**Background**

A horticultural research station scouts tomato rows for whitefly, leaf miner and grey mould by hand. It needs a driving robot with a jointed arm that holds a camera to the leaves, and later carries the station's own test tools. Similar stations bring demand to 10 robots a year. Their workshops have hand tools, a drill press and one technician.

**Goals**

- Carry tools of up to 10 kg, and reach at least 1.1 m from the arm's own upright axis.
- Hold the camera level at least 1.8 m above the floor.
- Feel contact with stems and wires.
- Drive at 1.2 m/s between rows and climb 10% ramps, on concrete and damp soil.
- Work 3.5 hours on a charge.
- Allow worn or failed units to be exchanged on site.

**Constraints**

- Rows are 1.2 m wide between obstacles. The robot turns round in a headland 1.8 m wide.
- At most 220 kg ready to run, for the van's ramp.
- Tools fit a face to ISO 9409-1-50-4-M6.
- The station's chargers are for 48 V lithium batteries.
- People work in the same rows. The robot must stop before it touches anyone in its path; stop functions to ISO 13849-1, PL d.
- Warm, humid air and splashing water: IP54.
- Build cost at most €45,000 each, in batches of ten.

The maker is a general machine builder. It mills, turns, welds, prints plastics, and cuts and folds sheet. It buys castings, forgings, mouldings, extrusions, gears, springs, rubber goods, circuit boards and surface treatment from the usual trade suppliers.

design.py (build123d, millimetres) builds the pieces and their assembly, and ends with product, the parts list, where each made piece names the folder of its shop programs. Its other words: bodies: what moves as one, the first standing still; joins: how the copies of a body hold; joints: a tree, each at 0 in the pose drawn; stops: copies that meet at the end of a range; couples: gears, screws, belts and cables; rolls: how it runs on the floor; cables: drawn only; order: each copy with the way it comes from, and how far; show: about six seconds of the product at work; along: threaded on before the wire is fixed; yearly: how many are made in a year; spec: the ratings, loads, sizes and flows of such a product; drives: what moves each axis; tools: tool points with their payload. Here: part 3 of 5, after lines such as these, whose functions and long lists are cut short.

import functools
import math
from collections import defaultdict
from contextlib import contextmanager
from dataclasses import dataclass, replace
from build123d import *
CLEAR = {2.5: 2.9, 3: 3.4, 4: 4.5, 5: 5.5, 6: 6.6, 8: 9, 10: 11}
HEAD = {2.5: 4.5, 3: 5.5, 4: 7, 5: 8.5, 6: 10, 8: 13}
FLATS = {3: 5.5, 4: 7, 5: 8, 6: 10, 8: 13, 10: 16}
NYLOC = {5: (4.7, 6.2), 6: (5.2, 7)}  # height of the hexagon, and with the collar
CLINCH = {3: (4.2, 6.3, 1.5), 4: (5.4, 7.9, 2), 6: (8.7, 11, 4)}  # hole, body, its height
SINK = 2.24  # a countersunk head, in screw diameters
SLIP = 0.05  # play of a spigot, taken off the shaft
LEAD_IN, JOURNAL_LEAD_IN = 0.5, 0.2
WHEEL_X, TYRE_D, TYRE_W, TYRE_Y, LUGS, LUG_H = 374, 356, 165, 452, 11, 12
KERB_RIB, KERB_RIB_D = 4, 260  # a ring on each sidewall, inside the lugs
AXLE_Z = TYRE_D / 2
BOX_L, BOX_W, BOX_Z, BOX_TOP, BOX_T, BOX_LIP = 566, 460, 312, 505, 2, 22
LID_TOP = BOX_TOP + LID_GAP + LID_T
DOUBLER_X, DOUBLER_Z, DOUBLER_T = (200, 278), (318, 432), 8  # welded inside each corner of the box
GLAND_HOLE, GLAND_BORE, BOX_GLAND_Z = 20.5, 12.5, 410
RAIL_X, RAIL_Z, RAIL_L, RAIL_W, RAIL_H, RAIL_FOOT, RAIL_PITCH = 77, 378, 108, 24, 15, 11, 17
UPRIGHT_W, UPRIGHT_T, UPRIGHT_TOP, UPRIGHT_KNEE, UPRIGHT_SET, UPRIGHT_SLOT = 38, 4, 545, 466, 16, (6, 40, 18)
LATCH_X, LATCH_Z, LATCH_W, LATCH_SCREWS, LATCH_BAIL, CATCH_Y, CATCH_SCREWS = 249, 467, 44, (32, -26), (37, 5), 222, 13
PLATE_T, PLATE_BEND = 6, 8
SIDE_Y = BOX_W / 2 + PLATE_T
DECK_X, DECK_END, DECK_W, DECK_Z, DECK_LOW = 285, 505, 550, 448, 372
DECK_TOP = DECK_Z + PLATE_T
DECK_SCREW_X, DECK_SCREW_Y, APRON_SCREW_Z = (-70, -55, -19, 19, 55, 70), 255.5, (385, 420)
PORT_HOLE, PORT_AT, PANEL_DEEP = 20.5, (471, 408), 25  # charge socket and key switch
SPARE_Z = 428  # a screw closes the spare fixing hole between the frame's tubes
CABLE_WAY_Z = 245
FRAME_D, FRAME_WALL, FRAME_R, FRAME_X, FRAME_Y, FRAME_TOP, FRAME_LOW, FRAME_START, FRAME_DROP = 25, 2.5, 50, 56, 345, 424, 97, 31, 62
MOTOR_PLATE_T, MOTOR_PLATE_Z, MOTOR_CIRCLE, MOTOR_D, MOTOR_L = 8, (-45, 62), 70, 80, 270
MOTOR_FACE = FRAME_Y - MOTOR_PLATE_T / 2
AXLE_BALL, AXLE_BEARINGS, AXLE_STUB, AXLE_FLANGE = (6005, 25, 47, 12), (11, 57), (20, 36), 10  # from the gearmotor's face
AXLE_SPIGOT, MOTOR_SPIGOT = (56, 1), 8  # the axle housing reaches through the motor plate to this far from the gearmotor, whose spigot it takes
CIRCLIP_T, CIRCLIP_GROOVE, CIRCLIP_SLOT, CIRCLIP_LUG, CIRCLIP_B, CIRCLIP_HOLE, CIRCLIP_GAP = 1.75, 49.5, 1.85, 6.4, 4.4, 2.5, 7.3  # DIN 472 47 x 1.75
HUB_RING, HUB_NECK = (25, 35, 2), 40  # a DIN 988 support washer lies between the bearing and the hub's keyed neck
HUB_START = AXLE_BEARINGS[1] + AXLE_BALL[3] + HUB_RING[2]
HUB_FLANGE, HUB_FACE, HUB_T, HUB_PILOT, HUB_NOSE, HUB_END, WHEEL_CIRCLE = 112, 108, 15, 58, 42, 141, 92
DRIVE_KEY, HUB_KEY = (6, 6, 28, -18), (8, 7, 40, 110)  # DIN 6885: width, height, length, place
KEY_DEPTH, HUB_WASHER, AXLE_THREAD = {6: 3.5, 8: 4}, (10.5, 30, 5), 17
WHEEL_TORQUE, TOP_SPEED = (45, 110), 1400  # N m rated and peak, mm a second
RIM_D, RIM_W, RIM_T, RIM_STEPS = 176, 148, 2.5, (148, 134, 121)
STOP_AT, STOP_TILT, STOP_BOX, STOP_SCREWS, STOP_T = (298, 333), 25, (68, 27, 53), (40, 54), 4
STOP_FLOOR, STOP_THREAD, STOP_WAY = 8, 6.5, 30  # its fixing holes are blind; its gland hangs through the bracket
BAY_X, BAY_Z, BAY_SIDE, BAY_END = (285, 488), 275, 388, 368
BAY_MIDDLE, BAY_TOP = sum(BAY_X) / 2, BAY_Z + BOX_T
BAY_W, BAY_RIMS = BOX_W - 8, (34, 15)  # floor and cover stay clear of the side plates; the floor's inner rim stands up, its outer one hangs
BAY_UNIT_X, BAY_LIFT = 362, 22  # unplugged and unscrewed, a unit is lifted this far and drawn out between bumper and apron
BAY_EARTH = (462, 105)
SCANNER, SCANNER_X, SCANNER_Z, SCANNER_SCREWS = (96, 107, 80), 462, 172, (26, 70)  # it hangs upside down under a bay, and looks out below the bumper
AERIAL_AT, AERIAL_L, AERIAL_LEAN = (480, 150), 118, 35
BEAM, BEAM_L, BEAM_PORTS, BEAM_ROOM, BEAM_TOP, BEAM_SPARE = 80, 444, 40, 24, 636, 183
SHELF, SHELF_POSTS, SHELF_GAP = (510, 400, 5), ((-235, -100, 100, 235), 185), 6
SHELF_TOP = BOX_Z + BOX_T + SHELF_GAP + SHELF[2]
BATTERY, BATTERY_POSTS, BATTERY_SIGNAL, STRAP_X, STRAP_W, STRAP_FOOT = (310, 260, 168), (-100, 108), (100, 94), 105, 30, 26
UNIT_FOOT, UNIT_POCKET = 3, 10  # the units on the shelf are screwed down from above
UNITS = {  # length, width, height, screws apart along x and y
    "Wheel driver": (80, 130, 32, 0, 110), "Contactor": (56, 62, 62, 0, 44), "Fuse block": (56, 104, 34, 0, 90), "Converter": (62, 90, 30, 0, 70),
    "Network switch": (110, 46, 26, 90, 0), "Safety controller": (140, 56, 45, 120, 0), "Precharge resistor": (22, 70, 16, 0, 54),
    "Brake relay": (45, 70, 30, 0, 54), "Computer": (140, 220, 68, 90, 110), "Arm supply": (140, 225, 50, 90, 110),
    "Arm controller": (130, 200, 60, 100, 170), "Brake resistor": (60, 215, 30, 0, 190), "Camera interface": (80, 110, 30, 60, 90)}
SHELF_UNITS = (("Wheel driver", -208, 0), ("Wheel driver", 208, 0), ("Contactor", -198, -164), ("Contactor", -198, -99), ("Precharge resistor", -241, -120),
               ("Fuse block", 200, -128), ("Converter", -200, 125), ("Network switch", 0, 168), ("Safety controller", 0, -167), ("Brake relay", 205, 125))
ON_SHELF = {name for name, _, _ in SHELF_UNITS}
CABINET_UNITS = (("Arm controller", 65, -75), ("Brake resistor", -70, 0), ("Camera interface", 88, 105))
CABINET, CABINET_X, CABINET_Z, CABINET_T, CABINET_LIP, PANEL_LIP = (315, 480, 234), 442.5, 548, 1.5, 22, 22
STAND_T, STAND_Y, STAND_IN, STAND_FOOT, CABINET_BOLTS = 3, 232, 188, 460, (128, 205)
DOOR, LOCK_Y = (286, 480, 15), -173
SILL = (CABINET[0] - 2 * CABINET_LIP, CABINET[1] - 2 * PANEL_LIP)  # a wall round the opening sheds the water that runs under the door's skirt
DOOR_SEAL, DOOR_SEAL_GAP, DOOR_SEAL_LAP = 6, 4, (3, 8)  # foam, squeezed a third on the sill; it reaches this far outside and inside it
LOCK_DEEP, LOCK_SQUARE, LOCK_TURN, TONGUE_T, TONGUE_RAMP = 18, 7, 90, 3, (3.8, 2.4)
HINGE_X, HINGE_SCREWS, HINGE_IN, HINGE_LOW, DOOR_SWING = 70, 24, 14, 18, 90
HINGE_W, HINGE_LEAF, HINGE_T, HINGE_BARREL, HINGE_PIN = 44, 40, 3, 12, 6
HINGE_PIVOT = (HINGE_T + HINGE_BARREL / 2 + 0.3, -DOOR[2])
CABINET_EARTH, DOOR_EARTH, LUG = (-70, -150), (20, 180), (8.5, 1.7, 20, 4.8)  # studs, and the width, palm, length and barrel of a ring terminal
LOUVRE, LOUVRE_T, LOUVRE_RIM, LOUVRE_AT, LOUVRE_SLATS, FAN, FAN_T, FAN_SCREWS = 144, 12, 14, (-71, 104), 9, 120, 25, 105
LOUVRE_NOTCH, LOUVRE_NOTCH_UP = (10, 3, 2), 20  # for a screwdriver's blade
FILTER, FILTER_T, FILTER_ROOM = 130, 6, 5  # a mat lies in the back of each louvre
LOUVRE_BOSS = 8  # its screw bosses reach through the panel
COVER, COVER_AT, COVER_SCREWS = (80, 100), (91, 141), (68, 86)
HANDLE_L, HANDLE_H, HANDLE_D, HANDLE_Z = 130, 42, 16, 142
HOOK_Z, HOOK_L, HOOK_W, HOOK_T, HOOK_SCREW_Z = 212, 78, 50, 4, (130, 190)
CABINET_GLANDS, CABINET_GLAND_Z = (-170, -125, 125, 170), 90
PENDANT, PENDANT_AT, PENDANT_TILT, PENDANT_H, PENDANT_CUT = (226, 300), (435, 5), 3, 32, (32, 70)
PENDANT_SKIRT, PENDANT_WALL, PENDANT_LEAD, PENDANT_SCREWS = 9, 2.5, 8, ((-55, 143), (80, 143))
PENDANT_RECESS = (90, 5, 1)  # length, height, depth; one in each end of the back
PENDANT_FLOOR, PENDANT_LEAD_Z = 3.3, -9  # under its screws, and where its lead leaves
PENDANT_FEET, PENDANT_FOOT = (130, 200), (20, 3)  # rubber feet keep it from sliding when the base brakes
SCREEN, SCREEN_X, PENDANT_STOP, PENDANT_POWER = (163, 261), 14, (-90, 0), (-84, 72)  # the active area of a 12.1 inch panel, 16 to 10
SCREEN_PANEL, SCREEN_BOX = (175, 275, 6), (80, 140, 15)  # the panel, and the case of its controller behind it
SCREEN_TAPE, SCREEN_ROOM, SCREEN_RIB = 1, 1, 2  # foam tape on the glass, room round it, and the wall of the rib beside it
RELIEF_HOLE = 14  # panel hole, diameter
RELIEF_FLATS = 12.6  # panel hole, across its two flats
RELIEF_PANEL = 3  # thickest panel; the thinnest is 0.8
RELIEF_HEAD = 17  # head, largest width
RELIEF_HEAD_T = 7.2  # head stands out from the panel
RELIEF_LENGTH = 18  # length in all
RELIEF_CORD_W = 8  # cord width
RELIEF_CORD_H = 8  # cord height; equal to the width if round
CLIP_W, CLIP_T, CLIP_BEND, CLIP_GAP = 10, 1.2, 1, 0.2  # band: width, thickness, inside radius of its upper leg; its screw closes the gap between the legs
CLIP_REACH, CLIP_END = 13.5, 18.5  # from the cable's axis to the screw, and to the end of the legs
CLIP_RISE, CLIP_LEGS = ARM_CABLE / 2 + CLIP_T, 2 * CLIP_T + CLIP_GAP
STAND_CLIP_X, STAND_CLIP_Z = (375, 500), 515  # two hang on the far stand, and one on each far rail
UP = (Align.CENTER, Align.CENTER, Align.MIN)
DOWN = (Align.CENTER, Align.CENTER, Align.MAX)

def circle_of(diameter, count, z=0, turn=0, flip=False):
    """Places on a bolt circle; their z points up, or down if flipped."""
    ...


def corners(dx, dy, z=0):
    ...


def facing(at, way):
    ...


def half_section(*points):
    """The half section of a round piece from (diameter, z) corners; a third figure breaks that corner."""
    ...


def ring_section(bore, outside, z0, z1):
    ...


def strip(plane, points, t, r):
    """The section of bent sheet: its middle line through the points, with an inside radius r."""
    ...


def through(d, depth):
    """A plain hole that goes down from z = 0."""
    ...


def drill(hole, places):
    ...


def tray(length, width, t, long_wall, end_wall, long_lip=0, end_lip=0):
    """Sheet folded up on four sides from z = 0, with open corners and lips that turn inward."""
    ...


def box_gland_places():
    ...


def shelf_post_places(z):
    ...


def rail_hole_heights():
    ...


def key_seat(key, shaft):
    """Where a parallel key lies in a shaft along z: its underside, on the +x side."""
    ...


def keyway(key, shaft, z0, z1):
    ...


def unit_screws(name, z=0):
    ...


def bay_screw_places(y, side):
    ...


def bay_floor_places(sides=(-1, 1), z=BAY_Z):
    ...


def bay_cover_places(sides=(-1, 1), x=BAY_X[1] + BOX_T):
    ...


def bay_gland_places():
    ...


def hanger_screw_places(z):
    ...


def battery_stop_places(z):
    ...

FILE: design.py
# ---- Cabinet and pendant. The cabinet lies on its back, door upward; its origin is the middle of its underside.
def cabinet_stand():
    t = STAND_T
    ends = CABINET_X - CABINET[0] / 2 + 5, CABINET_X + CABINET[0] / 2 - 10
    with BuildPart(mode=Mode.PRIVATE) as stand:
        extrude(strip(Plane.YZ.offset(ends[0]), [(DECK_W / 2, DECK_TOP + t / 2), (STAND_Y, DECK_TOP + t / 2), (STAND_Y, CABINET_Z - t / 2),
                                                 (STAND_IN, CABINET_Z - t / 2)], t, t), ends[1] - ends[0])
        with BuildSketch(Plane.XZ):  # the web rises under the overhang
            Polygon((STAND_FOOT, DECK_TOP - 1), (ends[1] + 1, DECK_TOP - 1), (ends[1] + 1, CABINET_Z - 26), (ends[1], CABINET_Z - 26), (STAND_FOOT, DECK_TOP + 4 * t), align=None)
        extrude(amount=DECK_W, both=True, mode=Mode.SUBTRACT)
        drill(through(CLEAR[6], t), [(WHEEL_X + x, DECK_SCREW_Y, DECK_TOP + t) for x in DECK_SCREW_X])
        drill(through(CLEAR[6], t), [(CABINET_X + x * CABINET_BOLTS[0], CABINET_BOLTS[1], CABINET_Z) for x in (-1, 1)])
    return stand.part


def stand_clip_places():
    return [facing((x, STAND_Y + STAND_T / 2, STAND_CLIP_Z), (0, 1, 0)) for x in STAND_CLIP_X]


def make_far_stand():
    with BuildPart() as part:
        add(cabinet_stand())
        drill(through(CLINCH[4][0], STAND_T), stand_clip_places())
    return part.part


def make_near_stand():
    with BuildPart() as part:
        add(cabinet_stand())
        mirror(about=Plane.XZ, mode=Mode.REPLACE)
    return part.part


def handle_screw_places(x):
    return [facing((x, y * HANDLE_L / 2, HANDLE_Z), (1, 0, 0)) for y in (-1, 1)]


def hook_screw_places(x):
    return [facing((x, 0, z), (1, 0, 0)) for z in HOOK_SCREW_Z]


def cabinet_gland_places():
    return [facing((CABINET[0] / 2, y, CABINET_GLAND_Z), (1, 0, 0)) for y in CABINET_GLANDS]


def make_cabinet_shell():
    (length, width, high), t = CABINET, CABINET_T
    half = [(length / 2 - t / 2, t / 2), (length / 2 - t / 2, high - t / 2), (length / 2 - CABINET_LIP, high - t / 2)]
    with BuildPart() as part:
        extrude(strip(Plane.XZ, [(-x, z) for x, z in half[::-1]] + half, t, t), width / 2, both=True)
        drill(through(CLEAR[6], t), corners(2 * CABINET_BOLTS[0], 2 * CABINET_BOLTS[1], t))
        drill(through(CLEAR[4], t), [Pos(x, y) * Pos(at) for name, x, y in CABINET_UNITS for at in unit_screws(name, t)])
        drill(through(CLEAR[5], t), handle_screw_places(t - length / 2) + hook_screw_places(length / 2))
        drill(through(GLAND_HOLE, t), cabinet_gland_places())
        drill(through(5, t), [(*CABINET_EARTH, t), (*DOOR_EARTH, t)])
    return part.part


def on_panel(x, z, out=0):
    """A place on the near end panel; its z points outward."""
    return Plane((x, -CABINET[1] / 2 - out, z), x_dir=(1, 0, 0), z_dir=(0, -1, 0)).location


def hinge_screw_x():
    return [x * HINGE_X + u * HINGE_SCREWS / 2 for x in (-1, 1) for u in (-1, 1)]


def make_corner_post():
    """An angle that closes the cabinet's end beside its panel, which is as wide as the door. Its origin is half way up."""
    (length, width, high), t = CABINET, CABINET_T
    x, y = length / 2 - 1.5 * t, width / 2 - t / 2
    with BuildPart() as part:
        extrude(strip(Plane.XY, [(DOOR[0] / 2, y), (x, y), (x, width / 2 - PANEL_LIP)], t, t), high / 2 - 2 * t, both=True)
    return part.part


def cabinet_panel(hinged):
    high, t = CABINET[2], CABINET_T
    with BuildPart() as part:
        with Locations(on_panel(0, high / 2) * Rot(0, 180, 0)):
            add(tray(DOOR[0], high - 2 * t, t, PANEL_LIP, PANEL_LIP))
        drill(through(FAN - 4, t), [on_panel(*LOUVRE_AT)])
        drill(through(LOUVRE_BOSS + 0.8, t), [on_panel(*LOUVRE_AT) * Pos(at) for at in corners(FAN_SCREWS, FAN_SCREWS)])
        if hinged:
            drill(through(CLINCH[4][0], t), [on_panel(x, high - HINGE_LOW) for x in hinge_screw_x()])
        else:
            drill(through(CLINCH[3][0], t), [on_panel(*COVER_AT) * Pos(at) for at in corners(*COVER_SCREWS)])
            with BuildSketch(Plane(on_panel(*COVER_AT))):
                RectangleRounded(COVER[0] - 26, COVER[1] - 30, 4)
            extrude(amount=-t, mode=Mode.SUBTRACT)
    return part.part


def make_near_panel():
    return cabinet_panel(hinged=False)


def make_far_panel():
    return cabinet_panel(hinged=True)


def make_cabinet_door():
    """Its origin is the middle of its top."""
    length, width, high = DOOR
    with BuildPart() as part:
        with Locations(Rot(180, 0, 0)):
            add(tray(length, width, CABINET_T, high, high))
        drill(through(GLAND_HOLE, CABINET_T), [(0, LOCK_Y, 0)])
        drill(through(CLINCH[4][0], CABINET_T), [(x, width / 2 - HINGE_IN, 0) for x in hinge_screw_x()])
        drill(through(5, CABINET_T), [(*DOOR_EARTH, 0)])
    return part.part


def make_door_sill():
    """One of the two halves that are welded into the cabinet's opening."""
    t, x, y = CABINET_T, SILL[0] / 2 - CABINET_T / 2, SILL[1] / 2 - CABINET_T / 2
    with BuildPart() as part:
        extrude(strip(Plane.XY.offset(CABINET[2] - 2 * t), [(-x, 0), (-x, y), (x, y), (x, 0)], t, t), DOOR[2] + t - DOOR_SEAL_GAP, dir=(0, 0, 1))
    return part.part


def make_door_seal():
    outside, inside = DOOR_SEAL_LAP
    with BuildPart() as part:
        with BuildSketch():
            RectangleRounded(SILL[0] + 2 * outside, SILL[1] + 2 * outside, 4)
            RectangleRounded(SILL[0] - 2 * inside, SILL[1] - 2 * inside, 4, mode=Mode.SUBTRACT)
        extrude(amount=-DOOR_SEAL)
    return part.part


def make_cover_plate():
    with BuildPart() as part:
        with BuildSketch():
            RectangleRounded(*COVER, 5)
            with Locations(*corners(*COVER_SCREWS)):
                Circle(CLEAR[3] / 2, mode=Mode.SUBTRACT)
        extrude(amount=CABINET_T)
    return part.part

def make_louvre():
    window = LOUVRE - 2 * LOUVRE_RIM
    with BuildPart() as part:
        with BuildSketch():
            RectangleRounded(LOUVRE, LOUVRE, 3)
            Rectangle(window, window, mode=Mode.SUBTRACT)
        extrude(amount=LOUVRE_T)
        chamfer(part.faces().sort_by(Axis.Z)[-1].outer_wire().edges(), 1.5)
        with Locations(((LOUVRE_NOTCH[0] - LOUVRE) / 2, LOUVRE_NOTCH_UP, LOUVRE_T)):
            Box(*LOUVRE_NOTCH, align=DOWN, mode=Mode.SUBTRACT)
        Box(FILTER + 1, FILTER + 1, FILTER_ROOM, align=UP, mode=Mode.SUBTRACT)
        deep = LOUVRE_T - 1 - FILTER_ROOM
        with BuildSketch(Plane.XZ):
            with Locations((0, FILTER_ROOM)):
                with GridLocations(window / LOUVRE_SLATS, 1, LOUVRE_SLATS, 1):
                    Polygon((-4, 0), (-1.5, 0), (4, deep), (1.5, deep), align=None)
        extrude(amount=window / 2, both=True)
        with Locations(*corners(FAN_SCREWS + 4, FAN_SCREWS + 4, FILTER_ROOM)):
            Box(13, 13, deep, align=UP)
        with Locations(*corners(FAN_SCREWS, FAN_SCREWS, FILTER_ROOM)):
            Cylinder(LOUVRE_BOSS / 2, FILTER_ROOM + CABINET_T, align=DOWN)
        drill(through(2.8, 9), [Pos(at) * Rot(180, 0, 0) for at in corners(FAN_SCREWS, FAN_SCREWS, -CABINET_T)])
    return part.part


def make_filter_mat():
    with BuildPart() as part:
        with BuildSketch():
            Rectangle(FILTER, FILTER)
            with Locations(*corners(FAN_SCREWS, FAN_SCREWS)):
                Circle(LOUVRE_BOSS / 2 + 0.2, mode=Mode.SUBTRACT)
        extrude(amount=FILTER_T)
    return part.part


def make_cable_hook():
    t = HOOK_T
    with BuildPart() as part:
        extrude(strip(Plane.XZ, [(t / 2, HOOK_SCREW_Z[0] - 10), (t / 2, HOOK_Z - t / 2), (HOOK_L, HOOK_Z - t / 2), (HOOK_L, HOOK_Z + 20)], t, t), HOOK_W / 2, both=True)
        drill(through(CLEAR[5], t), hook_screw_places(t))
    return part.part


def pendant_outline(inset=0):
    (width, length), (cut_x, cut_y) = PENDANT, PENDANT_CUT
    with BuildSketch(mode=Mode.PRIVATE) as outline:
        Polygon((width / 2, -length / 2), (width / 2, length / 2), (cut_x - width / 2, length / 2), (-width / 2, length / 2 - cut_y), (-width / 2, cut_y - length / 2),
                (cut_x - width / 2, -length / 2), align=None)
        fillet(outline.vertices(), 18)
        if inset:
            offset(amount=-inset)
    return outline.sketch


def pendant_screw_places(z=0):
    return [(x, side * y, z) for x, y in PENDANT_SCREWS for side in (-1, 1)]


SCREEN_WINDOW = [size + 2 * SCREEN_ROOM for size in SCREEN]
SCREEN_POCKET = [size + 2 * SCREEN_ROOM for size in SCREEN_PANEL[:2]]


def make_pendant_front():
    """The pendant's shells meet on z = 0."""
    with BuildPart() as part:
        extrude(pendant_outline(), PENDANT_SKIRT)
        fillet(part.faces().sort_by(Axis.Z)[-1].edges(), 3)
        extrude(pendant_outline(PENDANT_WALL), PENDANT_SKIRT - PENDANT_WALL, mode=Mode.SUBTRACT)
        with BuildSketch(Plane.XY.offset(PENDANT_SKIRT - PENDANT_WALL)):  # a rib round the screen
            with Locations((SCREEN_X, 0)):
                RectangleRounded(*(size + 2 * SCREEN_RIB for size in SCREEN_POCKET), 2)
                Rectangle(*SCREEN_POCKET, mode=Mode.SUBTRACT)
            with Locations(PENDANT_STOP, PENDANT_POWER):
                Circle(16, mode=Mode.SUBTRACT)  # room for the buttons' nuts
        extrude(amount=-5)
        with Locations(*pendant_screw_places()):
            Cylinder(4, PENDANT_SKIRT - 1, align=UP)
            Cylinder(1.15, PENDANT_SKIRT - 2, align=UP, mode=Mode.SUBTRACT)
        with BuildSketch():
            with Locations((SCREEN_X, 0)):
                RectangleRounded(*SCREEN_WINDOW, 2)
            with Locations(PENDANT_STOP):
                Circle(8.2)
            with Locations(PENDANT_POWER):
                Circle(6.2)
        extrude(amount=PENDANT_SKIRT, mode=Mode.SUBTRACT)
    return part.part


def make_screen_tape():
    """Double-sided acrylic foam tape: it holds and seals the glass, and lets the nylon bezel grow and shrink round it."""
    with BuildPart() as part:
        with BuildSketch():
            RectangleRounded(*SCREEN_PANEL[:2], 2)
            RectangleRounded(*SCREEN_WINDOW, 2, mode=Mode.SUBTRACT)
        extrude(amount=-SCREEN_TAPE)
    return part.part


PENDANT_OUTLET = Plane((PENDANT[0] / 2, 0, PENDANT_LEAD_Z), x_dir=(0, 1, 0), z_dir=(1, 0, 0))


def make_pendant_back():
    sole = Plane.XY.offset(PENDANT_SKIRT - PENDANT_H).rotated((-PENDANT_TILT, 0, 0))
    with BuildPart(mode=Mode.PRIVATE) as room:
        extrude(pendant_outline(PENDANT_WALL), -PENDANT_H - 10)
        split(bisect_by=sole.offset(PENDANT_WALL), keep=Keep.TOP)
        chamfer(room.faces().sort_by(Axis.Z)[0].edges(), 4)
        drill(through(11, PENDANT_H + 10), pendant_screw_places())
    with BuildPart() as part:
        extrude(pendant_outline(), -PENDANT_H - 10)
        split(bisect_by=sole, keep=Keep.TOP)
        chamfer(part.faces().sort_by(Axis.Z)[0].edges(), 5)
        add(room.part, mode=Mode.SUBTRACT)
        drill(through(3.3, PENDANT_FLOOR), pendant_screw_places())
        drill(through(7, PENDANT_H + 10), pendant_screw_places(-PENDANT_FLOOR))
        with Locations((SCREEN_X, 0, PENDANT_SKIRT - PENDANT_WALL - SCREEN_TAPE)):  # the posts stand clear of the glass
            Box(*SCREEN_POCKET, SCREEN_PANEL[2] + SCREEN_ROOM, align=DOWN, mode=Mode.SUBTRACT)
        for side in (-1, 1):
            with BuildSketch(Plane((0, side * PENDANT[1] / 2, -PENDANT_RECESS[1]), x_dir=(1, 0, 0), z_dir=(0, side, 0))):
                SlotOverall(*PENDANT_RECESS[:2])
            extrude(amount=-PENDANT_RECESS[2], mode=Mode.SUBTRACT)
        with BuildSketch(PENDANT_OUTLET):
            Circle(RELIEF_HOLE / 2)
            Rectangle(RELIEF_HOLE, RELIEF_FLATS, mode=Mode.INTERSECT)
        extrude(amount=-2 * PENDANT_WALL, mode=Mode.SUBTRACT)
    return part.part


# ---- Bought units of the chassis
def make_gearmotor():
    """Planetary gearbox, brushless motor, and the cover over brake and encoder; the output is hollow."""
    sleeve, gear, motor = AXLE_STUB[0] + 12, -0.37 * MOTOR_L, -0.8 * MOTOR_L
    with BuildPart() as part:
        revolve(half_section((0, -MOTOR_L), (MOTOR_D - 4, -MOTOR_L, 3), (MOTOR_D - 4, motor), (MOTOR_D, motor), (MOTOR_D, gear - 4), (MOTOR_D - 6, gear - 4),
                             (MOTOR_D - 6, gear), (MOTOR_D, gear),
                             (MOTOR_D, 0, 1), (AXLE_BALL[2] - SLIP, 0), (AXLE_BALL[2] - SLIP, MOTOR_SPIGOT, LEAD_IN),
                             (sleeve + 0.1, MOTOR_SPIGOT), (sleeve + 0.1, -20), (sleeve + 24.1, -20), (sleeve + 24.1, -AXLE_STUB[1] - 8), (0, -AXLE_STUB[1] - 8)), Axis.Z)
        drill(through(6, 16), circle_of(MOTOR_CIRCLE, 4, 0, 45))
    return part.part


def make_gearmotor_output():
    stub, deep = AXLE_STUB
    with BuildPart() as part:
        revolve(half_section((0, -deep - 8), (stub + 36, -deep - 8), (stub + 36, -20), (stub + 12, -20), (stub + 12, MOTOR_SPIGOT), (stub, MOTOR_SPIGOT, LEAD_IN),
                             (stub, -deep - 2), (0, -deep - 2)), Axis.Z)
        add(keyway(DRIVE_KEY, stub, -deep, MOTOR_SPIGOT), mode=Mode.SUBTRACT)
    return part.part


def parallel_key(key):
    with BuildPart() as part:
        with BuildSketch():
            SlotOverall(key[2], key[0])
        extrude(amount=key[1])
    return part.part


def rim_well(grow):
    """Diameter and z along one half of the rim, from its middle to its lip, `grow` outside the face that shows."""
    seat, step, well = (d + 2 * grow for d in RIM_STEPS)
    edge = RIM_W / 2
    return [(well, 20 - grow), (step, 27 - grow), (step, 40 - grow), (seat, 48 - grow), (seat, edge - 8 - grow), (RIM_D - 10, edge - 3 - grow), (RIM_D, edge - grow)]


def both_halves(points):
    return [(d, -z) for d, z in points[::-1]] + points


def make_rim():
    disc = HUB_FACE + MOTOR_FACE - TYRE_Y
    with BuildPart() as part:
        revolve(half_section(*both_halves(rim_well(0)), *both_halves(rim_well(RIM_T))[::-1]), Axis.Z)
        revolve(ring_section(HUB_PILOT, RIM_STEPS[2] + 1, disc, disc + RIM_T), Axis.Z)
        drill(through(CLEAR[10], RIM_T), circle_of(WHEEL_CIRCLE, 4, disc + RIM_T, 45))
        drill(through(9, 12), [VALVE_SEAT * Pos(0, 0, 4)])
    return part.part


VALVE_SEAT = facing((RIM_STEPS[1] / 2, 0, 34), (-1, 0, 0))


def make_valve():
    with BuildPart() as part:
        revolve(half_section((0, -RIM_T), (9, -RIM_T), (9, 0.6), (12, 0.6), (11, 5), (0, 5)), Axis.Z)
        with Locations(Pos(0, 0, 4) * facing((0, 0, 0), (VALVE_SEAT.inverse() * Pos(VALVE_SEAT.position + Vector(-0.6, 0, 1))).position)):
            Cylinder(3.5, 26, align=UP)
    return part.part


def make_tyre():
    """A casing with two rows of chevron lugs."""
    crown, half = TYRE_D / 2 - LUG_H, TYRE_W / 2
    bead = [(d / 2, z) for d, z in rim_well(RIM_T)[-3:]]
    heel = (bead[0][0], bead[0][1] - 9)
    with BuildSketch(Plane.XZ, mode=Mode.PRIVATE) as casing:
        with BuildLine():
            for start, inset in ((bead[2], 0), (heel, 7)):
                side = [start, (crown - 56, half - inset), (crown - inset, half - 3 - inset)]
                FilletPolyline(*side, *[(r, -z) for r, z in side[::-1]], radius=36 - inset)
            for side in (-1, 1):
                Polyline([(r, side * z) for r, z in (heel, *bead)])
        make_face()
    with BuildPart(mode=Mode.PRIVATE) as lug:
        d = 2 * crown
        revolve(half_section((d - 6, -15), (TYRE_D, -15), (TYRE_D, 30), (TYRE_D - 8, 58), (TYRE_D - 30, half - 3), (d - 64, half - 1.5), (d - 64, half - 5),
                             (d - 24, half - 16), (d - 6, 45)), Axis.Z)
        with BuildSketch(Plane.YZ.offset(TYRE_D / 4)):
            Polygon((36, -10), (48, 2), (-4, 56), (-12, half), (-32, half), (-22, 48), align=None)
        extrude(amount=TYRE_D / 2, mode=Mode.INTERSECT)
    with BuildPart() as part:
        revolve(casing.sketch, Axis.Z)
        with Locations(*[(0, 0, side * (half - KERB_RIB / 2)) for side in (-1, 1)]):
            Torus(KERB_RIB_D / 2, KERB_RIB / 2)
        row = [lug.part.transformed(rotate=(0, 0, k * 360 / LUGS)) for k in range(LUGS)]
        add(row + [one.mirror(Plane.XY).transformed(rotate=(0, 0, 180 / LUGS)) for one in row])
    return part.part


def make_latch_base():
    """The latch lies along y with its bail towards +y; its pivot is over the origin."""
    with BuildPart() as part:
        with BuildSketch():
            with Locations((0, LATCH_SCREWS[1])):
                RectangleRounded(LATCH_W, 16, 5)
            with Locations((0, -12)):
                Rectangle(19, 40)
        extrude(amount=1.5)
        with Locations(*corners(17, 0)):
            Box(2, 14, 13, align=UP)
        with Locations(Pos(0, 0, 8) * Rot(0, 90, 0)):
            Cylinder(2, 25)
        drill(through(CLEAR[4], 1.5), [(x, LATCH_SCREWS[1], 1.5) for x, _, _ in corners(LATCH_SCREWS[0], 0)])
    return part.part


def make_latch_lever():
    with BuildPart() as part:
        with BuildSketch(Plane.YZ):
            Polygon((7, 3), (7, 12), (3, 16), (-38, 14), (-50, 17), (-52, 15.5), (-38, 11), (-16, 2), align=None)
        extrude(amount=11.5, both=True)
        with Locations((0, -12, 0)):
            Box(19.6, 44, 13.6, align=UP, mode=Mode.SUBTRACT)
        with Locations(Pos(0, 0, 8) * Rot(0, 90, 0), Pos(0, -10, LATCH_BAIL[1]) * Rot(0, 90, 0)):
            Cylinder(2, 30, mode=Mode.SUBTRACT)
    return part.part


def make_latch_bail():
    reach, z = LATCH_BAIL
    with BuildPart() as part:
        with BuildLine() as path:
            FilletPolyline((-9.8, -10, z), (-17, -10, z), (-17, reach, z), (17, reach, z), (17, -10, z), (9.8, -10, z), radius=4)
        with BuildSketch(Plane((-9.8, -10, z), z_dir=(-1, 0, 0))):
            Circle(2)
        sweep(path=path.wire())
    return part.part


def make_catch():
    """The keeper that reaches over the lid's edge, in the latch's frame."""
    (reach, z), top, t = LATCH_BAIL, LID_TOP - LATCH_Z, 1.5
    tail = CATCH_Y - SIDE_Y - 6
    with BuildPart() as part:
        with BuildSketch(Plane.YZ):
            Polygon((top, tail), (top + t, tail), (top + t, t), (reach - 2, t), (reach - 2, z + 2.2), (reach + 3, z + 2.2), (reach + 3, z + 2.2 + t), (reach - 2 - t, z + 2.2 + t),
                    (reach - 2 - t, 0), (top, 0), align=None)
        extrude(amount=12, both=True)
        drill(through(CLEAR[3], t), catch_screw_places())
    return part.part


def catch_screw_places():
    return [facing((x * CATCH_SCREWS / 2, LID_TOP - LATCH_Z + 1.5, CATCH_Y - SIDE_Y), (0, 1, 0)) for x in (-1, 1)]


def stop_box(z0, z1, open_end):
    side = STOP_BOX[0]
    with BuildPart(mode=Mode.PRIVATE) as half:
        with BuildSketch(Plane.XY.offset(z0)):
            RectangleRounded(side, side, 7)
        extrude(amount=z1 - z0)
        fillet(half.faces().sort_by(Axis.Z)[open_end - 1].edges(), 2.5)
        with BuildSketch(Plane.XY.offset(z0 + STOP_FLOOR * open_end)):
            RectangleRounded(side - 5, side - 5, 4.5)
        extrude(amount=z1 - z0 - (STOP_FLOOR if open_end else 3), mode=Mode.SUBTRACT)
    return half.part


def make_stop_base():
    with BuildPart() as part:
        add(stop_box(0, STOP_BOX[1], 1))
        drill(through(4, STOP_THREAD), [Pos(at) * Rot(180, 0, 0) for at in corners(*STOP_SCREWS)])
        drill(through(20, STOP_FLOOR), [(0, 0, STOP_FLOOR)])
        drill(through(20, 1), [facing((0, y * STOP_BOX[0] / 2, STOP_BOX[1] / 2 + 1), (0, y, 0)) for y in (-1, 1)])  # knock-outs
    return part.part


def make_stop_lid():
    with BuildPart() as part:
        add(stop_box(*STOP_BOX[1:], 0))
        revolve(half_section((0, STOP_BOX[1] - 6), (28, STOP_BOX[1] - 6), (28, STOP_BOX[2] + 16), (0, STOP_BOX[2] + 16)), Axis.Z)  # contact block and collar
        drill(through(6, 1.5), corners(STOP_BOX[0] - 14, STOP_BOX[0] - 14, STOP_BOX[2]))
    return part.part


def make_stop_head():
    d, z, high = 40, STOP_BOX[2] + 16, 16
    with BuildPart() as part:
        revolve(half_section((0, z), (d - 2, z), (d, z + high - 3), (d - 5, z + high - 0.7), (0, z + high)), Axis.Z)
    return part.part


def make_pendant_stop_head():
    with BuildPart() as part:
        with Locations((0, 0, 9)):
            Cylinder(13.5, 13, align=UP)
        fillet(part.edges().sort_by(Axis.Z)[-1], 2)
    return part.part


def panel_part(head, high, thread, deep):
    """A round part with a threaded barrel, for a hole in a panel whose face is z = 0."""
    with BuildPart() as part:
        revolve(half_section((0, -deep), (thread, -deep), (thread, 0), (head, 0), (head, high, min(1.5, high / 3)), (0, high)), Axis.Z)
    return part.part


def panel_nut(thread, flats, high):
    with BuildPart() as part:
        with BuildSketch():
            RegularPolygon(flats / 2, 6, major_radius=False)
            Circle(thread / 2, mode=Mode.SUBTRACT)
        extrude(amount=high)
    return part.part


def make_gland():
    with BuildPart() as part:
        add(panel_nut(GLAND_BORE, 24, 5))
        revolve(half_section((GLAND_BORE, -9), (20, -9), (20, 0), (22, 0), (22, 22, 4), (GLAND_BORE, 22)), Axis.Z)
    return part.part


def make_lock():
    """The housing of the quarter-turn lock; a pocket under its face ends the turn both ways."""
    with BuildPart() as part:
        add(panel_part(30, 4, 20, LOCK_DEEP - 0.3))
        drill(through(12, LOCK_DEEP), [(0, 0, 0)])
        drill(through(14.2, 4), [(0, 0, 4)])
        with Locations((-1.5, -1.5, 0.5)):
            Box(12, 12, 2, align=Align.MIN, mode=Mode.SUBTRACT)
    return part.part


def make_lock_insert():
    with BuildPart() as part:
        revolve(half_section((0, -LOCK_DEEP), (12 - SLIP, -LOCK_DEEP), (12 - SLIP, 0), (14, 0), (14, 3), (0, 3)), Axis.Z)
        with Locations((0, 0, 1.5)):
            Box(10, 3, 1.6, align=(Align.MIN, Align.CENTER, Align.CENTER))
        with Locations((0, 0, 3)):
            Box(10, 2, 1.5, align=DOWN, mode=Mode.SUBTRACT)  # for the key
        with Locations((0, 0, -LOCK_DEEP)):
            Box(LOCK_SQUARE, LOCK_SQUARE, TONGUE_T - 0.2, align=DOWN)
        drill(through(5, 9), [Pos(0, 0, 0.2 - LOCK_DEEP - TONGUE_T) * Rot(180, 0, 0)])
    return part.part


def make_lock_tongue():
    """Its ramped edges draw the door down as it turns under the cabinet's rim."""
    with BuildPart() as part:
        with BuildSketch():
            with Locations((0, -25)):
                SlotCenterToCenter(50, 18, rotation=90)
            Rectangle(LOCK_SQUARE + 0.1, LOCK_SQUARE + 0.1, mode=Mode.SUBTRACT)
        extrude(amount=-TONGUE_T)
        top = part.faces().sort_by(Axis.Z)[-1]
        chamfer(top.outer_wire().edges(), *TONGUE_RAMP, reference=top)
    return part.part


def make_fixed_hinge_leaf():
    """The origin of both leaves is on the door's far top edge. A lug on each barrel stops the door upright."""
    (y, z), r = HINGE_PIVOT, HINGE_BARREL / 2
    with BuildPart() as part:
        with BuildSketch(Plane.YZ):
            Polygon((0, z - HINGE_LEAF), (HINGE_T, z - HINGE_LEAF), (HINGE_T, z - r), (y, z - r), (y + 2.5 * r, z), (y + 2.5 * r, z + y - HINGE_T), (y, z + y - HINGE_T), (y, z - 0.5), (0, z - 0.5),
                    align=None)
            with Locations(HINGE_PIVOT):
                Circle(r)
        extrude(amount=HINGE_W / 2, both=True)
        with Locations((0, HINGE_T, z)):
            Box(HINGE_W / 2 + 0.2, 2 * HINGE_LEAF, 3 * r, align=(Align.CENTER, Align.MIN, Align.CENTER), mode=Mode.SUBTRACT)
        with Locations((0, y, z)):
            Cylinder(HINGE_PIN / 2, HINGE_W, rotation=(0, 90, 0))
        drill(through(CLEAR[4], HINGE_T), hinge_screw_places()[1])
    return part.part


def make_moving_hinge_leaf():
    (y, z), r = HINGE_PIVOT, HINGE_BARREL / 2
    with BuildPart() as part:
        with BuildSketch(Plane.YZ):
            Polygon((-HINGE_LEAF, 0), (0, 0), (0, z), (HINGE_T, z), (HINGE_T, HINGE_T), (-HINGE_LEAF, HINGE_T), align=None)
        extrude(amount=HINGE_W / 2, both=True)
        with BuildSketch(Plane.YZ):
            with Locations(HINGE_PIVOT):
                Rectangle(y - HINGE_T, r, align=(Align.MAX, Align.MIN))
                Circle(r)
                Circle(HINGE_PIN / 2 + 0.02, mode=Mode.SUBTRACT)
        extrude(amount=HINGE_W / 4, both=True)
        drill(through(CLEAR[4], HINGE_T), hinge_screw_places()[0])
    return part.part


def hinge_screw_places():
    """Into the door, and into the far panel."""
    across = [x * HINGE_SCREWS / 2 for x in (-1, 1)]
    return [Pos(x, -HINGE_IN, HINGE_T) for x in across], [facing((x, HINGE_T, -DOOR[2] - HINGE_LOW), (0, 1, 0)) for x in across]


def make_cable_clip():
    """A P-clip. Its origin is the middle of its screw hole, on the wall; the cable runs along y, on the -x side."""
    loop, bend, upper = CLIP_RISE - CLIP_T / 2, CLIP_BEND + CLIP_T / 2, CLIP_LEGS - CLIP_T / 2  # to the middle of the band
    fall = math.degrees(math.asin((CLIP_RISE - upper - bend) / (loop + bend)))
    knee, end = (loop + bend) * math.cos(math.radians(fall)) - CLIP_REACH, CLIP_END - CLIP_REACH
    with BuildPart() as part:
        with BuildLine(Plane.XZ) as path:
            Line((end, CLIP_T / 2), (-CLIP_REACH, CLIP_T / 2))
            CenterArc((-CLIP_REACH, CLIP_RISE), loop, -90, -270 - fall)
            CenterArc((knee, upper + bend), bend, 180 - fall, 90 + fall)
            Line((knee, upper), (end, upper))
        with BuildSketch(Plane((end, 0, CLIP_T / 2), x_dir=(0, 1, 0), z_dir=(-1, 0, 0))):
            Rectangle(CLIP_W, CLIP_T)
        sweep(path=path.line)
        drill(through(CLEAR[4], CLIP_LEGS), [(0, 0, CLIP_LEGS)])
        fillet(part.edges().filter_by(Axis.Z).group_by(Axis.X)[-1], 0.4 * CLIP_W)
    return part.part


def make_ring_terminal():
    wide, palm, length, barrel = LUG
    with BuildPart() as part:
        with BuildSketch():
            with Locations((wide / 4, 0)):
                SlotCenterToCenter(wide / 2, wide)
            Circle(2.65, mode=Mode.SUBTRACT)
        extrude(amount=palm)
        with BuildSketch(Plane.YZ.offset(0.7 * wide)):
            with Locations((0, barrel / 2 + 0.1)):
                Circle(barrel / 2)
        extrude(amount=length - 1.2 * wide)
    return part.part


def make_relief_bushing():
    tail, corner = RELIEF_LENGTH - RELIEF_HEAD_T, min(RELIEF_CORD_W, RELIEF_CORD_H) / 2 - 0.01
    with BuildPart() as bushing:
        Cylinder(RELIEF_HOLE / 2 - 0.1, RELIEF_PANEL + 0.1, align=(Align.CENTER, Align.CENTER, Align.MAX))
        with Locations((0, 0, -tail)):
            Cone(RELIEF_HOLE / 2 - 0.9, RELIEF_HOLE / 2 + 0.5, tail - RELIEF_PANEL - 0.1, align=(Align.CENTER, Align.CENTER, Align.MIN))  # snaps behind the panel
        Box(2 * RELIEF_HOLE, RELIEF_FLATS - 0.2, 2 * RELIEF_LENGTH, mode=Mode.INTERSECT)
        with BuildSketch():
            Circle(RELIEF_HEAD / 2)
            Rectangle(RELIEF_HEAD, RELIEF_FLATS + 2.4, mode=Mode.INTERSECT)
        extrude(amount=RELIEF_HEAD_T)
        fillet(bushing.faces().sort_by(Axis.Z)[-1].edges(), 0.8)
        with BuildSketch(Plane.XY.offset(-tail)):
            RectangleRounded(RELIEF_CORD_W, RELIEF_CORD_H, corner)
        extrude(amount=RELIEF_LENGTH, mode=Mode.SUBTRACT)
        for y, z in ((0.5, -tail), (-0.5, -0.35 * tail), (0.5, 0.4 * RELIEF_HEAD_T)):
            with BuildSketch(Plane.XY.offset(z)):
                with Locations((0, y)):
                    RectangleRounded(RELIEF_CORD_W, RELIEF_CORD_H, corner)
            extrude(amount=0.4 * tail, mode=Mode.SUBTRACT)  # what stays between are the ridges that bend and grip the cord
        with Locations((0, 0, -tail)):
            Box(2 * RELIEF_HOLE, 0.3, tail, align=(Align.CENTER, Align.CENTER, Align.MIN), mode=Mode.SUBTRACT)  # split between the halves
        with Locations((0, 0, 0)):
            Box(RELIEF_HEAD, 0.3, RELIEF_HEAD_T, align=(Align.MAX, Align.CENTER, Align.MIN), mode=Mode.SUBTRACT)  # the other side of the head is the hinge
    return bushing.part


def make_rubber_foot():
    d, high = PENDANT_FOOT
    with BuildPart() as part:
        Cone(0.42 * d, d / 2, high, align=DOWN)
    return part.part


def make_handle():
    y, x = HANDLE_L / 2, HANDLE_D / 2 - HANDLE_H
    with BuildPart() as part:
        with BuildLine() as path:
            FilletPolyline((0, -y), (x, -y), (x, y), (0, y), radius=HANDLE_D)
        with BuildSketch(Plane((0, -y, 0), x_dir=(0, 1, 0), z_dir=(-1, 0, 0))):
            RectangleRounded(HANDLE_D, HANDLE_D + 4, 6)
        sweep(path=path.wire())
        drill(through(5, 12), [facing((0, side * y, 0), (1, 0, 0)) for side in (-1, 1)])
    return part.part


def make_fan():
    with BuildPart() as part:
        with BuildSketch():
            RectangleRounded(FAN, FAN, 6)
            Circle(FAN / 2 - 2, mode=Mode.SUBTRACT)
            with Locations(*corners(FAN_SCREWS, FAN_SCREWS)):
                Circle(2.15, mode=Mode.SUBTRACT)
        extrude(amount=FAN_T)
        Cylinder(21, FAN_T, align=UP)
        with PolarLocations(0, 2, 45, 180):
            Box(FAN - 2, 4, 2, align=UP)
        with Locations(*[Rot(0, 0, k * 360 / 7) * Pos(37, 0, FAN_T / 2 + 1) * Rot(35, 0, 0) for k in range(7)]):
            Box(36, 26, 1.5)
    return part.part


def unit(name):
    """A cased unit with cooling ribs. Those on the shelf have pockets for their screws, the others tapped holes underneath."""
    length, width, high = UNITS[name][:3]
    with BuildPart() as part:
        with BuildSketch():
            RectangleRounded(length, width, 3)
        extrude(amount=high)
        with Locations((0, 0, high)):
            with GridLocations(1, 10, 1, int(width // 20)):
                Box(length / 2, 5, 3, align=DOWN, mode=Mode.SUBTRACT)
        if name in ON_SHELF:
            with Locations(*unit_screws(name, high)):
                CounterBoreHole(CLEAR[4] / 2, UNIT_POCKET / 2, high - UNIT_FOOT, high)
        else:
            drill(through(4, 9), [Pos(at) * Rot(180, 0, 0) for at in unit_screws(name)])
    return part.part


def make_battery():
    with BuildPart() as part:
        Box(*BATTERY, align=UP)
        chamfer(part.edges(), 3)
        with Locations(*[facing((x * BATTERY[0] / 2, BATTERY_POSTS[0], BATTERY_POSTS[1]), (x, 0, 0)) for x in (-1, 1)]):
            Box(24, 24, 6, align=UP)  # power and charge sockets
        with Locations(facing((-BATTERY[0] / 2, *BATTERY_SIGNAL), (-1, 0, 0))):
            Cylinder(6, 6, align=UP)  # on and off
    return part.part


def make_aerial():
    with BuildPart() as part:
        add(panel_part(14, 12, 8, PLATE_T + 4))
        with Locations(Pos(0, 0, 10) * Rot(0, AERIAL_LEAN, 0)):
            Cone(4.5, 3.2, AERIAL_L, align=UP)
    return part.part


def make_screen():
    under = PENDANT_SKIRT - PENDANT_WALL
    with BuildPart() as part:
        with BuildSketch(Plane.XY.offset(under)):
            RectangleRounded(*SCREEN, 2)
        extrude(amount=PENDANT_WALL - 0.3)
        with Locations((0, 0, under)):
            Box(*SCREEN_PANEL, align=DOWN)
        with Locations((0, 0, under - SCREEN_PANEL[2])):
            Box(*SCREEN_BOX, align=DOWN)
    return part.part


def make_scanner():
    """A case with the cone of its window underneath."""
    length, width, high = SCANNER
    with BuildPart() as part:
        with BuildSketch():
            RectangleRounded(length, width, 20)
        extrude(amount=-high / 2)
        revolve(half_section((0, -high), (length - 12, -high, 2), (length - 12, 6 - high), (length - 30, -high / 2), (0, -high / 2)), Axis.Z)
        drill(through(5, 8), corners(*SCANNER_SCREWS))
    return part.part


# ---- Standard fasteners; a screw's origin is the middle of the face that bears
def screw(kind, size, length):
    shank = (0, -length), (size, -length, size / 10)
    with BuildPart() as part:
        if kind == "TAPPING":
            top = 0.83 * size
            revolve(half_section((0, -length), (0.2 * size, -length), (size, 0.8 * size - length), (size, 0), (1.89 * size, 0), (1.89 * size, top, 0.3 * size), (0, top)), Axis.Z)
        elif kind == "ISO4762":
            top = size
            revolve(half_section(*shank, (size, 0), (HEAD[size], 0), (HEAD[size], top, size / 10), (0, top)), Axis.Z)
        elif kind == "ISO10642":
            top = 0
            revolve(half_section(*shank, (size, (1 - SINK) * size / 2), (SINK * size, 0), (0, 0)), Axis.Z)
        elif kind == "ISO4017":
            top = 0.64 * size
            revolve(half_section(*shank, (size, 0), (0, 0)), Axis.Z)
            with BuildSketch():
                RegularPolygon(FLATS[size] / 2, 6, major_radius=False)
            extrude(amount=top)
        else:
            head, top = (1.9 if size < 6 else 1.75) * size, 0.55 * size
            revolve(half_section(*shank, (size, 0), (head, 0), (head, 0.15 * top), (0.8 * head, 0.7 * top), (0.45 * head, top), (0, top)), Axis.Z)
        if kind != "ISO4017":
            with BuildSketch(Plane.XY.offset(top)):
                RegularPolygon((0.4 if kind == "ISO4762" else 0.31) * size, 6, major_radius=False)
            extrude(amount=-0.35 * size, mode=Mode.SUBTRACT)
    return part.part


def washer(bore, outside, t):
    with BuildPart() as part:
        revolve(ring_section(bore, outside, 0, t), Axis.Z)
    return part.part


def nyloc_nut(size):
    hexagon, high = NYLOC[size]
    with BuildPart() as part:
        add(panel_nut(size, FLATS[size], hexagon))
        revolve(half_section((size, hexagon), (0.94 * FLATS[size], hexagon), (0.8 * FLATS[size], high), (size, high)), Axis.Z)
    return part.part


def clinch_nut(size):
    hole, body, high = CLINCH[size]
    with BuildPart() as part:
        revolve(half_section((size, -0.9), (hole, -0.9), (hole, 0), (body, 0), (body, high), (size, high)), Axis.Z)
    return part.part


def make_earth_stud():
    with BuildPart() as part:
        revolve(half_section((0, 0), (5, 0), (5, 12, 0.6), (0, 12)), Axis.Z)
    return part.part


def standoff(length):
    with BuildPart() as part:
        with BuildSketch():
            RegularPolygon(FLATS[3] / 2, 6, major_radius=False)
        extrude(amount=length)
        Cylinder(1.5, 6, align=DOWN)
        drill(through(3, min(6, length - 0.5)), [(0, 0, length)])
    return part.part


def dowel(d, length):
    with BuildPart() as part:
        revolve(half_section((0, 0), (d, 0, d / 10), (d, length, d / 10), (0, length)), Axis.Z)
    return part.part


# ---- Where each copy goes, what it moves with, and in which order it is put in
CHASSIS, DOOR_BODY, LOCK_BODY, PENDANT_BODY = "chassis", "cabinet door", "cabinet lock", "pendant"
PLACES, BODIES, FASTENERS = defaultdict(list), defaultdict(list), {}
JOINS, JOINTS, COUPLES, DRIVES, STOPS, ROLLING, STEPS = [], [], [], [], [], [], [[]]
SCREW_NAMES = {"ISO4762": "Cap screw", "ISO7380": "Button screw", "ISO10642": "Countersunk screw", "ISO4017": "Hexagon bolt", "TAPPING": "Tapping screw"}
ABOVE, BELOW, FLIP = (0, 0, 1), (0, 0, -1), Rot(180, 0, 0)


def xyz(vector):
    return [round(c, 5) for c in Vector(vector)]


def point(at, *local):
    return xyz((at * Pos(*local)).position)


def way(at, *local):
    """A direction of a frame: its z, unless another is given."""
    return xyz((at * Pos(*(local or ABOVE))).position - at.position)


def lift(at, z):
    return at * Pos(0, 0, z)


def within(at, places):
    return [at * (p if isinstance(p, Location) else Pos(p)) for p in places]


def copy_of(piece, at, body=CHASSIS):
    PLACES[piece].append(at)
    BODIES[body].append(f"{piece}-{len(PLACES[piece])}")
    return BODIES[body][-1]


def put(names, direction, travel):
    STEPS[-1].append({"put": list(names), "from": xyz(direction), "travel": travel})


def put_by(names, *moves):
    STEPS[-1].append({"put": list(names), "path": [xyz(move) for move in moves]})


def join(how, piece, *others):
    JOINS.extend([piece, other, how] for other in others)


def fit(piece, at, direction=ABOVE, travel=300, body=CHASSIS, **joined):
    """One copy in a step of its own. It comes from a direction of its own frame, and is joined as the keywords say."""
    name = copy_of(piece, at, body)
    put([name], way(at, *direction), travel)
    for how, others in joined.items():
        join(how, name, *([others] if isinstance(others, str) else others))
    return name


def fit_all(piece, places, travel, body=CHASSIS, inside=False):
    """Copies that each go in along their own z; those that come the same way share a step. `inside`: they are lowered into an open box first."""
    steps = defaultdict(list)
    for at in places:
        steps[tuple(way(at))].append(copy_of(piece, at, body))
    for direction, names in steps.items():
        if inside:
            put_by(names, Vector(direction) * travel, (0, 0, 10), Vector(direction) * 22, (0, 0, 300))
        else:
            put(names, direction, travel)
    return [name for names in steps.values() for name in names]


def screw_in(kind, size, length, places, body=CHASSIS, inside=False, travel=0):
    """Screws in tapped metal go in with medium threadlocker."""
    mark = f"{'M' * (kind != 'TAPPING')}{size}x{length}"
    FASTENERS[f"{SCREW_NAMES[kind]} {mark}"] = f"{kind} {mark}"
    fit_all(f"{SCREW_NAMES[kind]} {mark}", places, travel or length + 5, body, inside)


def nuts_on(size, places, travel, body=CHASSIS, inside=False):
    FASTENERS[f"Nyloc nut M{size}"] = f"ISO7040 M{size}"
    fit_all(f"Nyloc nut M{size}", places, travel, body, inside)


def bolt(kind, size, length, places, grip, inside=False):
    screw_in(kind, size, length, places)
    nuts_on(size, [lift(at, -grip) * FLIP for at in places], length - grip + 1, inside=inside)


def clinch(size, places, wall, sheet, body=CHASSIS):
    """Nuts that are pressed into the back of a sheet; the places lie on its front."""
    FASTENERS[f"Clinch nut M{size}"] = f"CLINCH M{size}"
    join("press", sheet, *fit_all(f"Clinch nut M{size}", [lift(at, -wall) * FLIP for at in places], 5, body))


def earth(at, wall, sheet, body=CHASSIS):
    """A stud of its own for each earth wire; the sheet is left bare under the ring terminal."""
    FASTENERS["Earth stud"] = "STUD M5x12"
    fit("Earth stud", lift(at, -wall), BELOW, 20, body, press=sheet)
    fit("Ring terminal", at, travel=20, body=body)
    nuts_on(5, [lift(at, LUG[1])], 12, body)


def fit_bearing(piece, at, direction, travel, outer_body, inner_body):
    rings = copy_of(f"{piece} outer ring", at, outer_body), copy_of(f"{piece} inner ring", at, inner_body)
    put(rings, way(at, *direction), travel)
    return rings


def fit_glands(places, wall, inside=False):
    # A gland is drawn with its full bore; its rubber insert, with one hole or two, closes on the cables, and a blind one shuts a spare gland
    fit_all("Cable gland", places, 15)
    fit_all("Lock nut M20", [lift(at, -wall) * FLIP for at in places], 9, inside=inside)


@contextmanager
def built_aside(name, *moves):
    """What is fitted meanwhile is a group, which then goes in by these moves, given from its place outward."""
    STEPS.append([])
    yield
    steps = STEPS.pop()
    STEPS[-1].append({"group": name, "steps": steps})
    put_by(["@" + name], *moves)


def hinge(name, on, moves, at, **more):
    JOINTS.append({"name": name, "type": "hinge", "on": on, "moves": moves, "at": xyz(at.position), "axis": way(at), **more})


# ---- Chassis. An end's frame has +x outward; a wheel's frame has +y outward.
ENDS = {-1: Rot(0, 0, 180), 1: Location()}
CORNERS = {(end, side): f"{'front' if end < 0 else 'rear'} {'near' if side < 0 else 'far'}" for end in (-1, 1) for side in (-1, 1)}
SHELF_AT, CABINET_AT, FOOT_AT = Pos(0, 0, SHELF_TOP), Pos(CABINET_X, 0, CABINET_Z), Pos(-WHEEL_X, 0, BEAM_TOP)
DOOR_AT = lift(CABINET_AT, CABINET[2] + DOOR[2])
PENDANT_SOLE = Pos(*PENDANT_AT, DOOR_AT.position.Z + PENDANT_FOOT[1])
PENDANT_PLACE = PENDANT_SOLE * Rot(PENDANT_TILT, 0, 0) * Pos(0, 0, PENDANT_H - PENDANT_SKIRT)
BAY_UNIT_AT, SCANNER_AT = Pos(BAY_UNIT_X, 0, BAY_TOP), Pos(SCANNER_X, 0, SCANNER_Z)
BAY_LUG = Pos(*BAY_EARTH, BAY_TOP) * Rot(0, 0, -90)
CABINET_LUG, FLOOR_LUG = (CABINET_AT * Pos(*at, CABINET_T) * Rot(0, 0, 180) for at in (CABINET_EARTH, DOOR_EARTH))
DOOR_LUG = DOOR_AT * Pos(*DOOR_EARTH, -CABINET_T) * Rot(0, 180, 0)


def sideways(side):
    return Rot(0, 0, 90 - 90 * side)


def wheel_frame(end, side):
    return Pos(end * WHEEL_X, 0, 0) * sideways(side)


def axle_frame(end, side):
    return wheel_frame(end, side) * Pos(0, MOTOR_FACE, AXLE_Z) * Rot(-90, 0, 0)


def panel_socket(side):
    return facing((-PORT_AT[0], side * SIDE_Y, PORT_AT[1]), (0, side, 0))


def aerial_places():
    return [ENDS[-1] * Pos(AERIAL_AT[0], y * AERIAL_AT[1], DECK_TOP) for y in (-1, 1)]

def clip_places():
    """From the cabinet to the arm. Each loop hangs under its screw; those on the rails take the free nut below the upright."""
    rails = [Vector(x * RAIL_X, BOX_W / 2 + RAIL_H, RAIL_Z + rail_hole_heights()[2]) for x in (1, -1)]
    return [Plane(at, x_dir=ABOVE, z_dir=(0, 1, 0)).location for at in [*(hole.position for hole in stand_clip_places()[::-1]), *rails]]


def build_box():
    box = fit("Box", Location())
    for end in ENDS.values():
        fit("Seal ledge", end * Pos(BOX_L / 2 - BOX_T, 0, BOX_TOP), weld=box)
    for end, side in CORNERS:
        doubler = copy_of("Box doubler", Pos(0, side * (BOX_W / 2 - BOX_T - DOUBLER_T / 2), 0) * ENDS[end])
        put_by([doubler], (-end * 40, -side * 30, 0), (0, 0, 200))
        join("weld", doubler, box)
    for x, side in CORNERS:
        at = sideways(side) * Pos(x * RAIL_X, BOX_W / 2, RAIL_Z)
        with built_aside(f"{CORNERS[x, side]} rail", (0, side * 40, 0)):
            rail = fit("Side rail", at, weld=box)
            clinch(4, within(at, [facing((0, RAIL_H, z), (0, 1, 0)) for z in rail_hole_heights()]), BOX_T, rail)
    for end in ENDS.values():
        sealer = copy_of("Corner sealer", end)
        STEPS[-1].append({"put": [sealer], "in_place": "poured"})
        join("glue", sealer, box)
    for x in (-1, 1):
        upright = Pos(x * RAIL_X, BOX_W / 2 + RAIL_H, 0)
        fit("Upright", upright, (0, 1, 0), 40)
        screw_in("ISO7380", 4, 10, within(upright, [facing((0, UPRIGHT_T, RAIL_Z + z), (0, 1, 0)) for z in rail_hole_heights()[3::2]]))
    posts = within(Location(), shelf_post_places(BOX_Z + BOX_T))
    fit_all("Spacer", posts, 200)
    with built_aside("shelf", (0, 0, 250)):
        fit("Shelf", lift(SHELF_AT, -SHELF[2]))
        for name, x, y in SHELF_UNITS:
            fit(name, SHELF_AT * Pos(x, y))
        screw_in("ISO4762", 4, 8, [at for name, x, y in SHELF_UNITS for at in within(SHELF_AT * Pos(x, y), unit_screws(name, UNIT_FOOT))], travel=80)
        fit_all("Spacer", within(SHELF_AT, battery_stop_places(0)), 50)
        screw_in("ISO4762", 5, 12, within(SHELF_AT, battery_stop_places(SHELF_GAP)))
    bolt("ISO7380", 6, 22, [lift(at, -BOX_T) * FLIP for at in posts], SHELF_TOP - BOX_Z)
    fit_glands(box_gland_places(), BOX_T, inside=True)


def build_wheel_frame(end, side):
    corner, frame, axle = CORNERS[end, side], wheel_frame(end, side), axle_frame(end, side)
    with built_aside(f"{corner} frame", (0, side * 400, 0)):
        plate = fit(f"{corner.split()[0].title()} side plate", Pos(0, side * (SIDE_Y - PLATE_T / 2), 0) * ENDS[end])
        tubes = [fit("Frame tube", frame * Pos(x * FRAME_X, 0, 0), (0, 1, 0), 60, weld=plate) for x in (-1, 1)]
        fit("Motor plate", axle, travel=60, weld=tubes)
        fit("Deck ledge", Pos(0, side * DECK_SCREW_Y, 0) * ENDS[end], weld=plate)
        screw_in("ISO7380", 6, 8, [frame * facing((0, SIDE_Y, SPARE_Z), (0, 1, 0))])
        if (end, side) == (-1, -1):
            fit("Stop bracket", frame, (0, 1, 1), 100, weld=plate)
            fit_glands([frame * facing((0, SIDE_Y, CABLE_WAY_Z), (0, 1, 0))], PLATE_T)
        build_bay_cheek(end, side)
        build_wheel_drive(end, side)


def build_bay_cheek(end, side):
    at, hand = ENDS[end], end * side
    with built_aside(f"{CORNERS[end, side]} bay cheek", (0, -side * 60, 0)):
        cheek = fit("Bay cheek", Pos(end * BAY_MIDDLE, 0, 0) * sideways(side))
        clinch(6, within(at, bay_screw_places(BOX_W / 2, hand)), BOX_T, cheek)
        clinch(4, within(at, bay_floor_places([hand], BAY_TOP) + bay_cover_places([hand], BAY_X[1])), BOX_T, cheek)
    screw_in("ISO7380", 6, 14, within(at, bay_screw_places(SIDE_Y, hand)))


def build_wheel_drive(end, side):
    corner, axle = CORNERS[end, side], axle_frame(end, side)
    wheel = f"{corner} wheel"
    motor = copy_of("Gearmotor", axle), copy_of("Gearmotor output", axle, wheel)
    put(motor, way(axle, *BELOW), 200)
    with built_aside(f"{corner} axle", way(axle, 0, 0, 200)):
        shaft = fit("Axle", axle, body=wheel)
        for z, direction in zip(AXLE_BEARINGS, (BELOW, ABOVE)):
            join("press", fit_bearing("Wheel bearing", lift(axle, z), direction, 100, CHASSIS, wheel)[1], shaft)
        housing = fit("Axle housing", axle)
        fit("Circlip", lift(axle, AXLE_BEARINGS[0] - CIRCLIP_SLOT), BELOW, 60, snap=housing)
        fit("Support washer", lift(axle, HUB_START - HUB_RING[2]), travel=100, body=wheel)
        fit("Drive key", axle * key_seat(DRIVE_KEY, AXLE_STUB[0]).location, travel=30, body=wheel)
        fit("Hub key", axle * key_seat(HUB_KEY, AXLE_BALL[1]).location, travel=30, body=wheel)
    screw_in("ISO4762", 6, 30, within(axle, circle_of(MOTOR_CIRCLE, 4, MOTOR_PLATE_T + AXLE_FLANGE, 45)))
    fit("Hub", axle, body=wheel)
    fit("Hub washer", lift(axle, HUB_END), travel=20, body=wheel)
    screw_in("ISO4017", 10, 20, [lift(axle, HUB_END + HUB_WASHER[2])], wheel)
    hinge(wheel, CHASSIS, wheel, facing(axle.position, (0, 1, 0)))
    DRIVES.append({"joint": wheel, "by": list(motor), "rated": WHEEL_TORQUE[0], "peak": WHEEL_TORQUE[1], "speed": round(math.degrees(TOP_SPEED / AXLE_Z)), "brake": True})


def mount_wheel(end, side):
    wheel, axle = f"{CORNERS[end, side]} wheel", axle_frame(end, side)
    middle = lift(axle, TYRE_Y - MOTOR_FACE)
    tyre = copy_of("Tyre", facing(middle.position, (0, -1, 0)), wheel)
    put([copy_of("Rim", middle, wheel), tyre, copy_of("Valve", middle * VALVE_SEAT, wheel)], way(axle), 200)
    screw_in("ISO4017", 10, 16, within(axle, circle_of(WHEEL_CIRCLE, 4, HUB_FACE + RIM_T, 45)), wheel)
    ROLLING.append([wheel, tyre])


def build_bay(end):
    at, name = ENDS[end], CORNERS[end, 1].split()[0]
    with built_aside(f"{name} bay floor", (0, 0, -BAY_RIMS[0] - 2), (end * 400, 0, 0)):
        floor = fit("Bay tray", at)
        clinch(4, within(at, hanger_screw_places(BAY_Z)), BOX_T, floor)
        earth(at * BAY_LUG, BOX_T, floor)
        fit_glands(within(at, bay_gland_places()), BOX_T)
    screw_in("ISO7380", 4, 8, within(at, bay_floor_places()))
    with built_aside(f"{name} scanner", (0, 0, -BAY_RIMS[1] - 5), (end * 300, 0, 0)):
        fit("Scanner hanger", at)
        fit("Laser scanner", at * SCANNER_AT, BELOW, 60)
        screw_in("ISO7380", 5, 8, within(at * SCANNER_AT, corners(*SCANNER_SCREWS, BOX_T)))
    screw_in("ISO7380", 4, 8, within(at, hanger_screw_places(BAY_Z - BOX_T)))


def close_bay(end, unit_name):
    at = ENDS[end] * BAY_UNIT_AT
    put_by([copy_of(unit_name, at)], (0, 0, BAY_LIFT), (end * 400, 0, 0))
    screw_in("ISO7380", 4, 10, [p * FLIP for p in within(at, unit_screws(unit_name, -BOX_T))])
    fit("Bay cover", ENDS[end], (1, 0, 0), 60)
    screw_in("ISO7380", 4, 8, within(ENDS[end], bay_cover_places()))


def deck_screw_places(end, z):
    return [Pos(end * WHEEL_X + x, side * DECK_SCREW_Y, z) for x in DECK_SCREW_X for side in (-1, 1)]


def build_deck(end):
    with built_aside(f"{CORNERS[end, 1].split()[0]} deck", (end * 200, 0, 200)):
        fit("Deck", ENDS[end])
        holes = [ENDS[end] * Pos(AERIAL_AT[0], y * AERIAL_AT[1], DECK_TOP) for y in (-1, 1)]
        fit_all("Aerial" if end < 0 else "Blanking plug", holes, 30)
        fit_all("Panel nut M8", [lift(at, -PLATE_T) * FLIP for at in holes], 10)
    bolt("ISO4762", 6, 20, within(ENDS[end], [facing((DECK_END, side * DECK_SCREW_Y, z), (1, 0, 0)) for z in APRON_SCREW_Z for side in (-1, 1)]), 2 * PLATE_T)
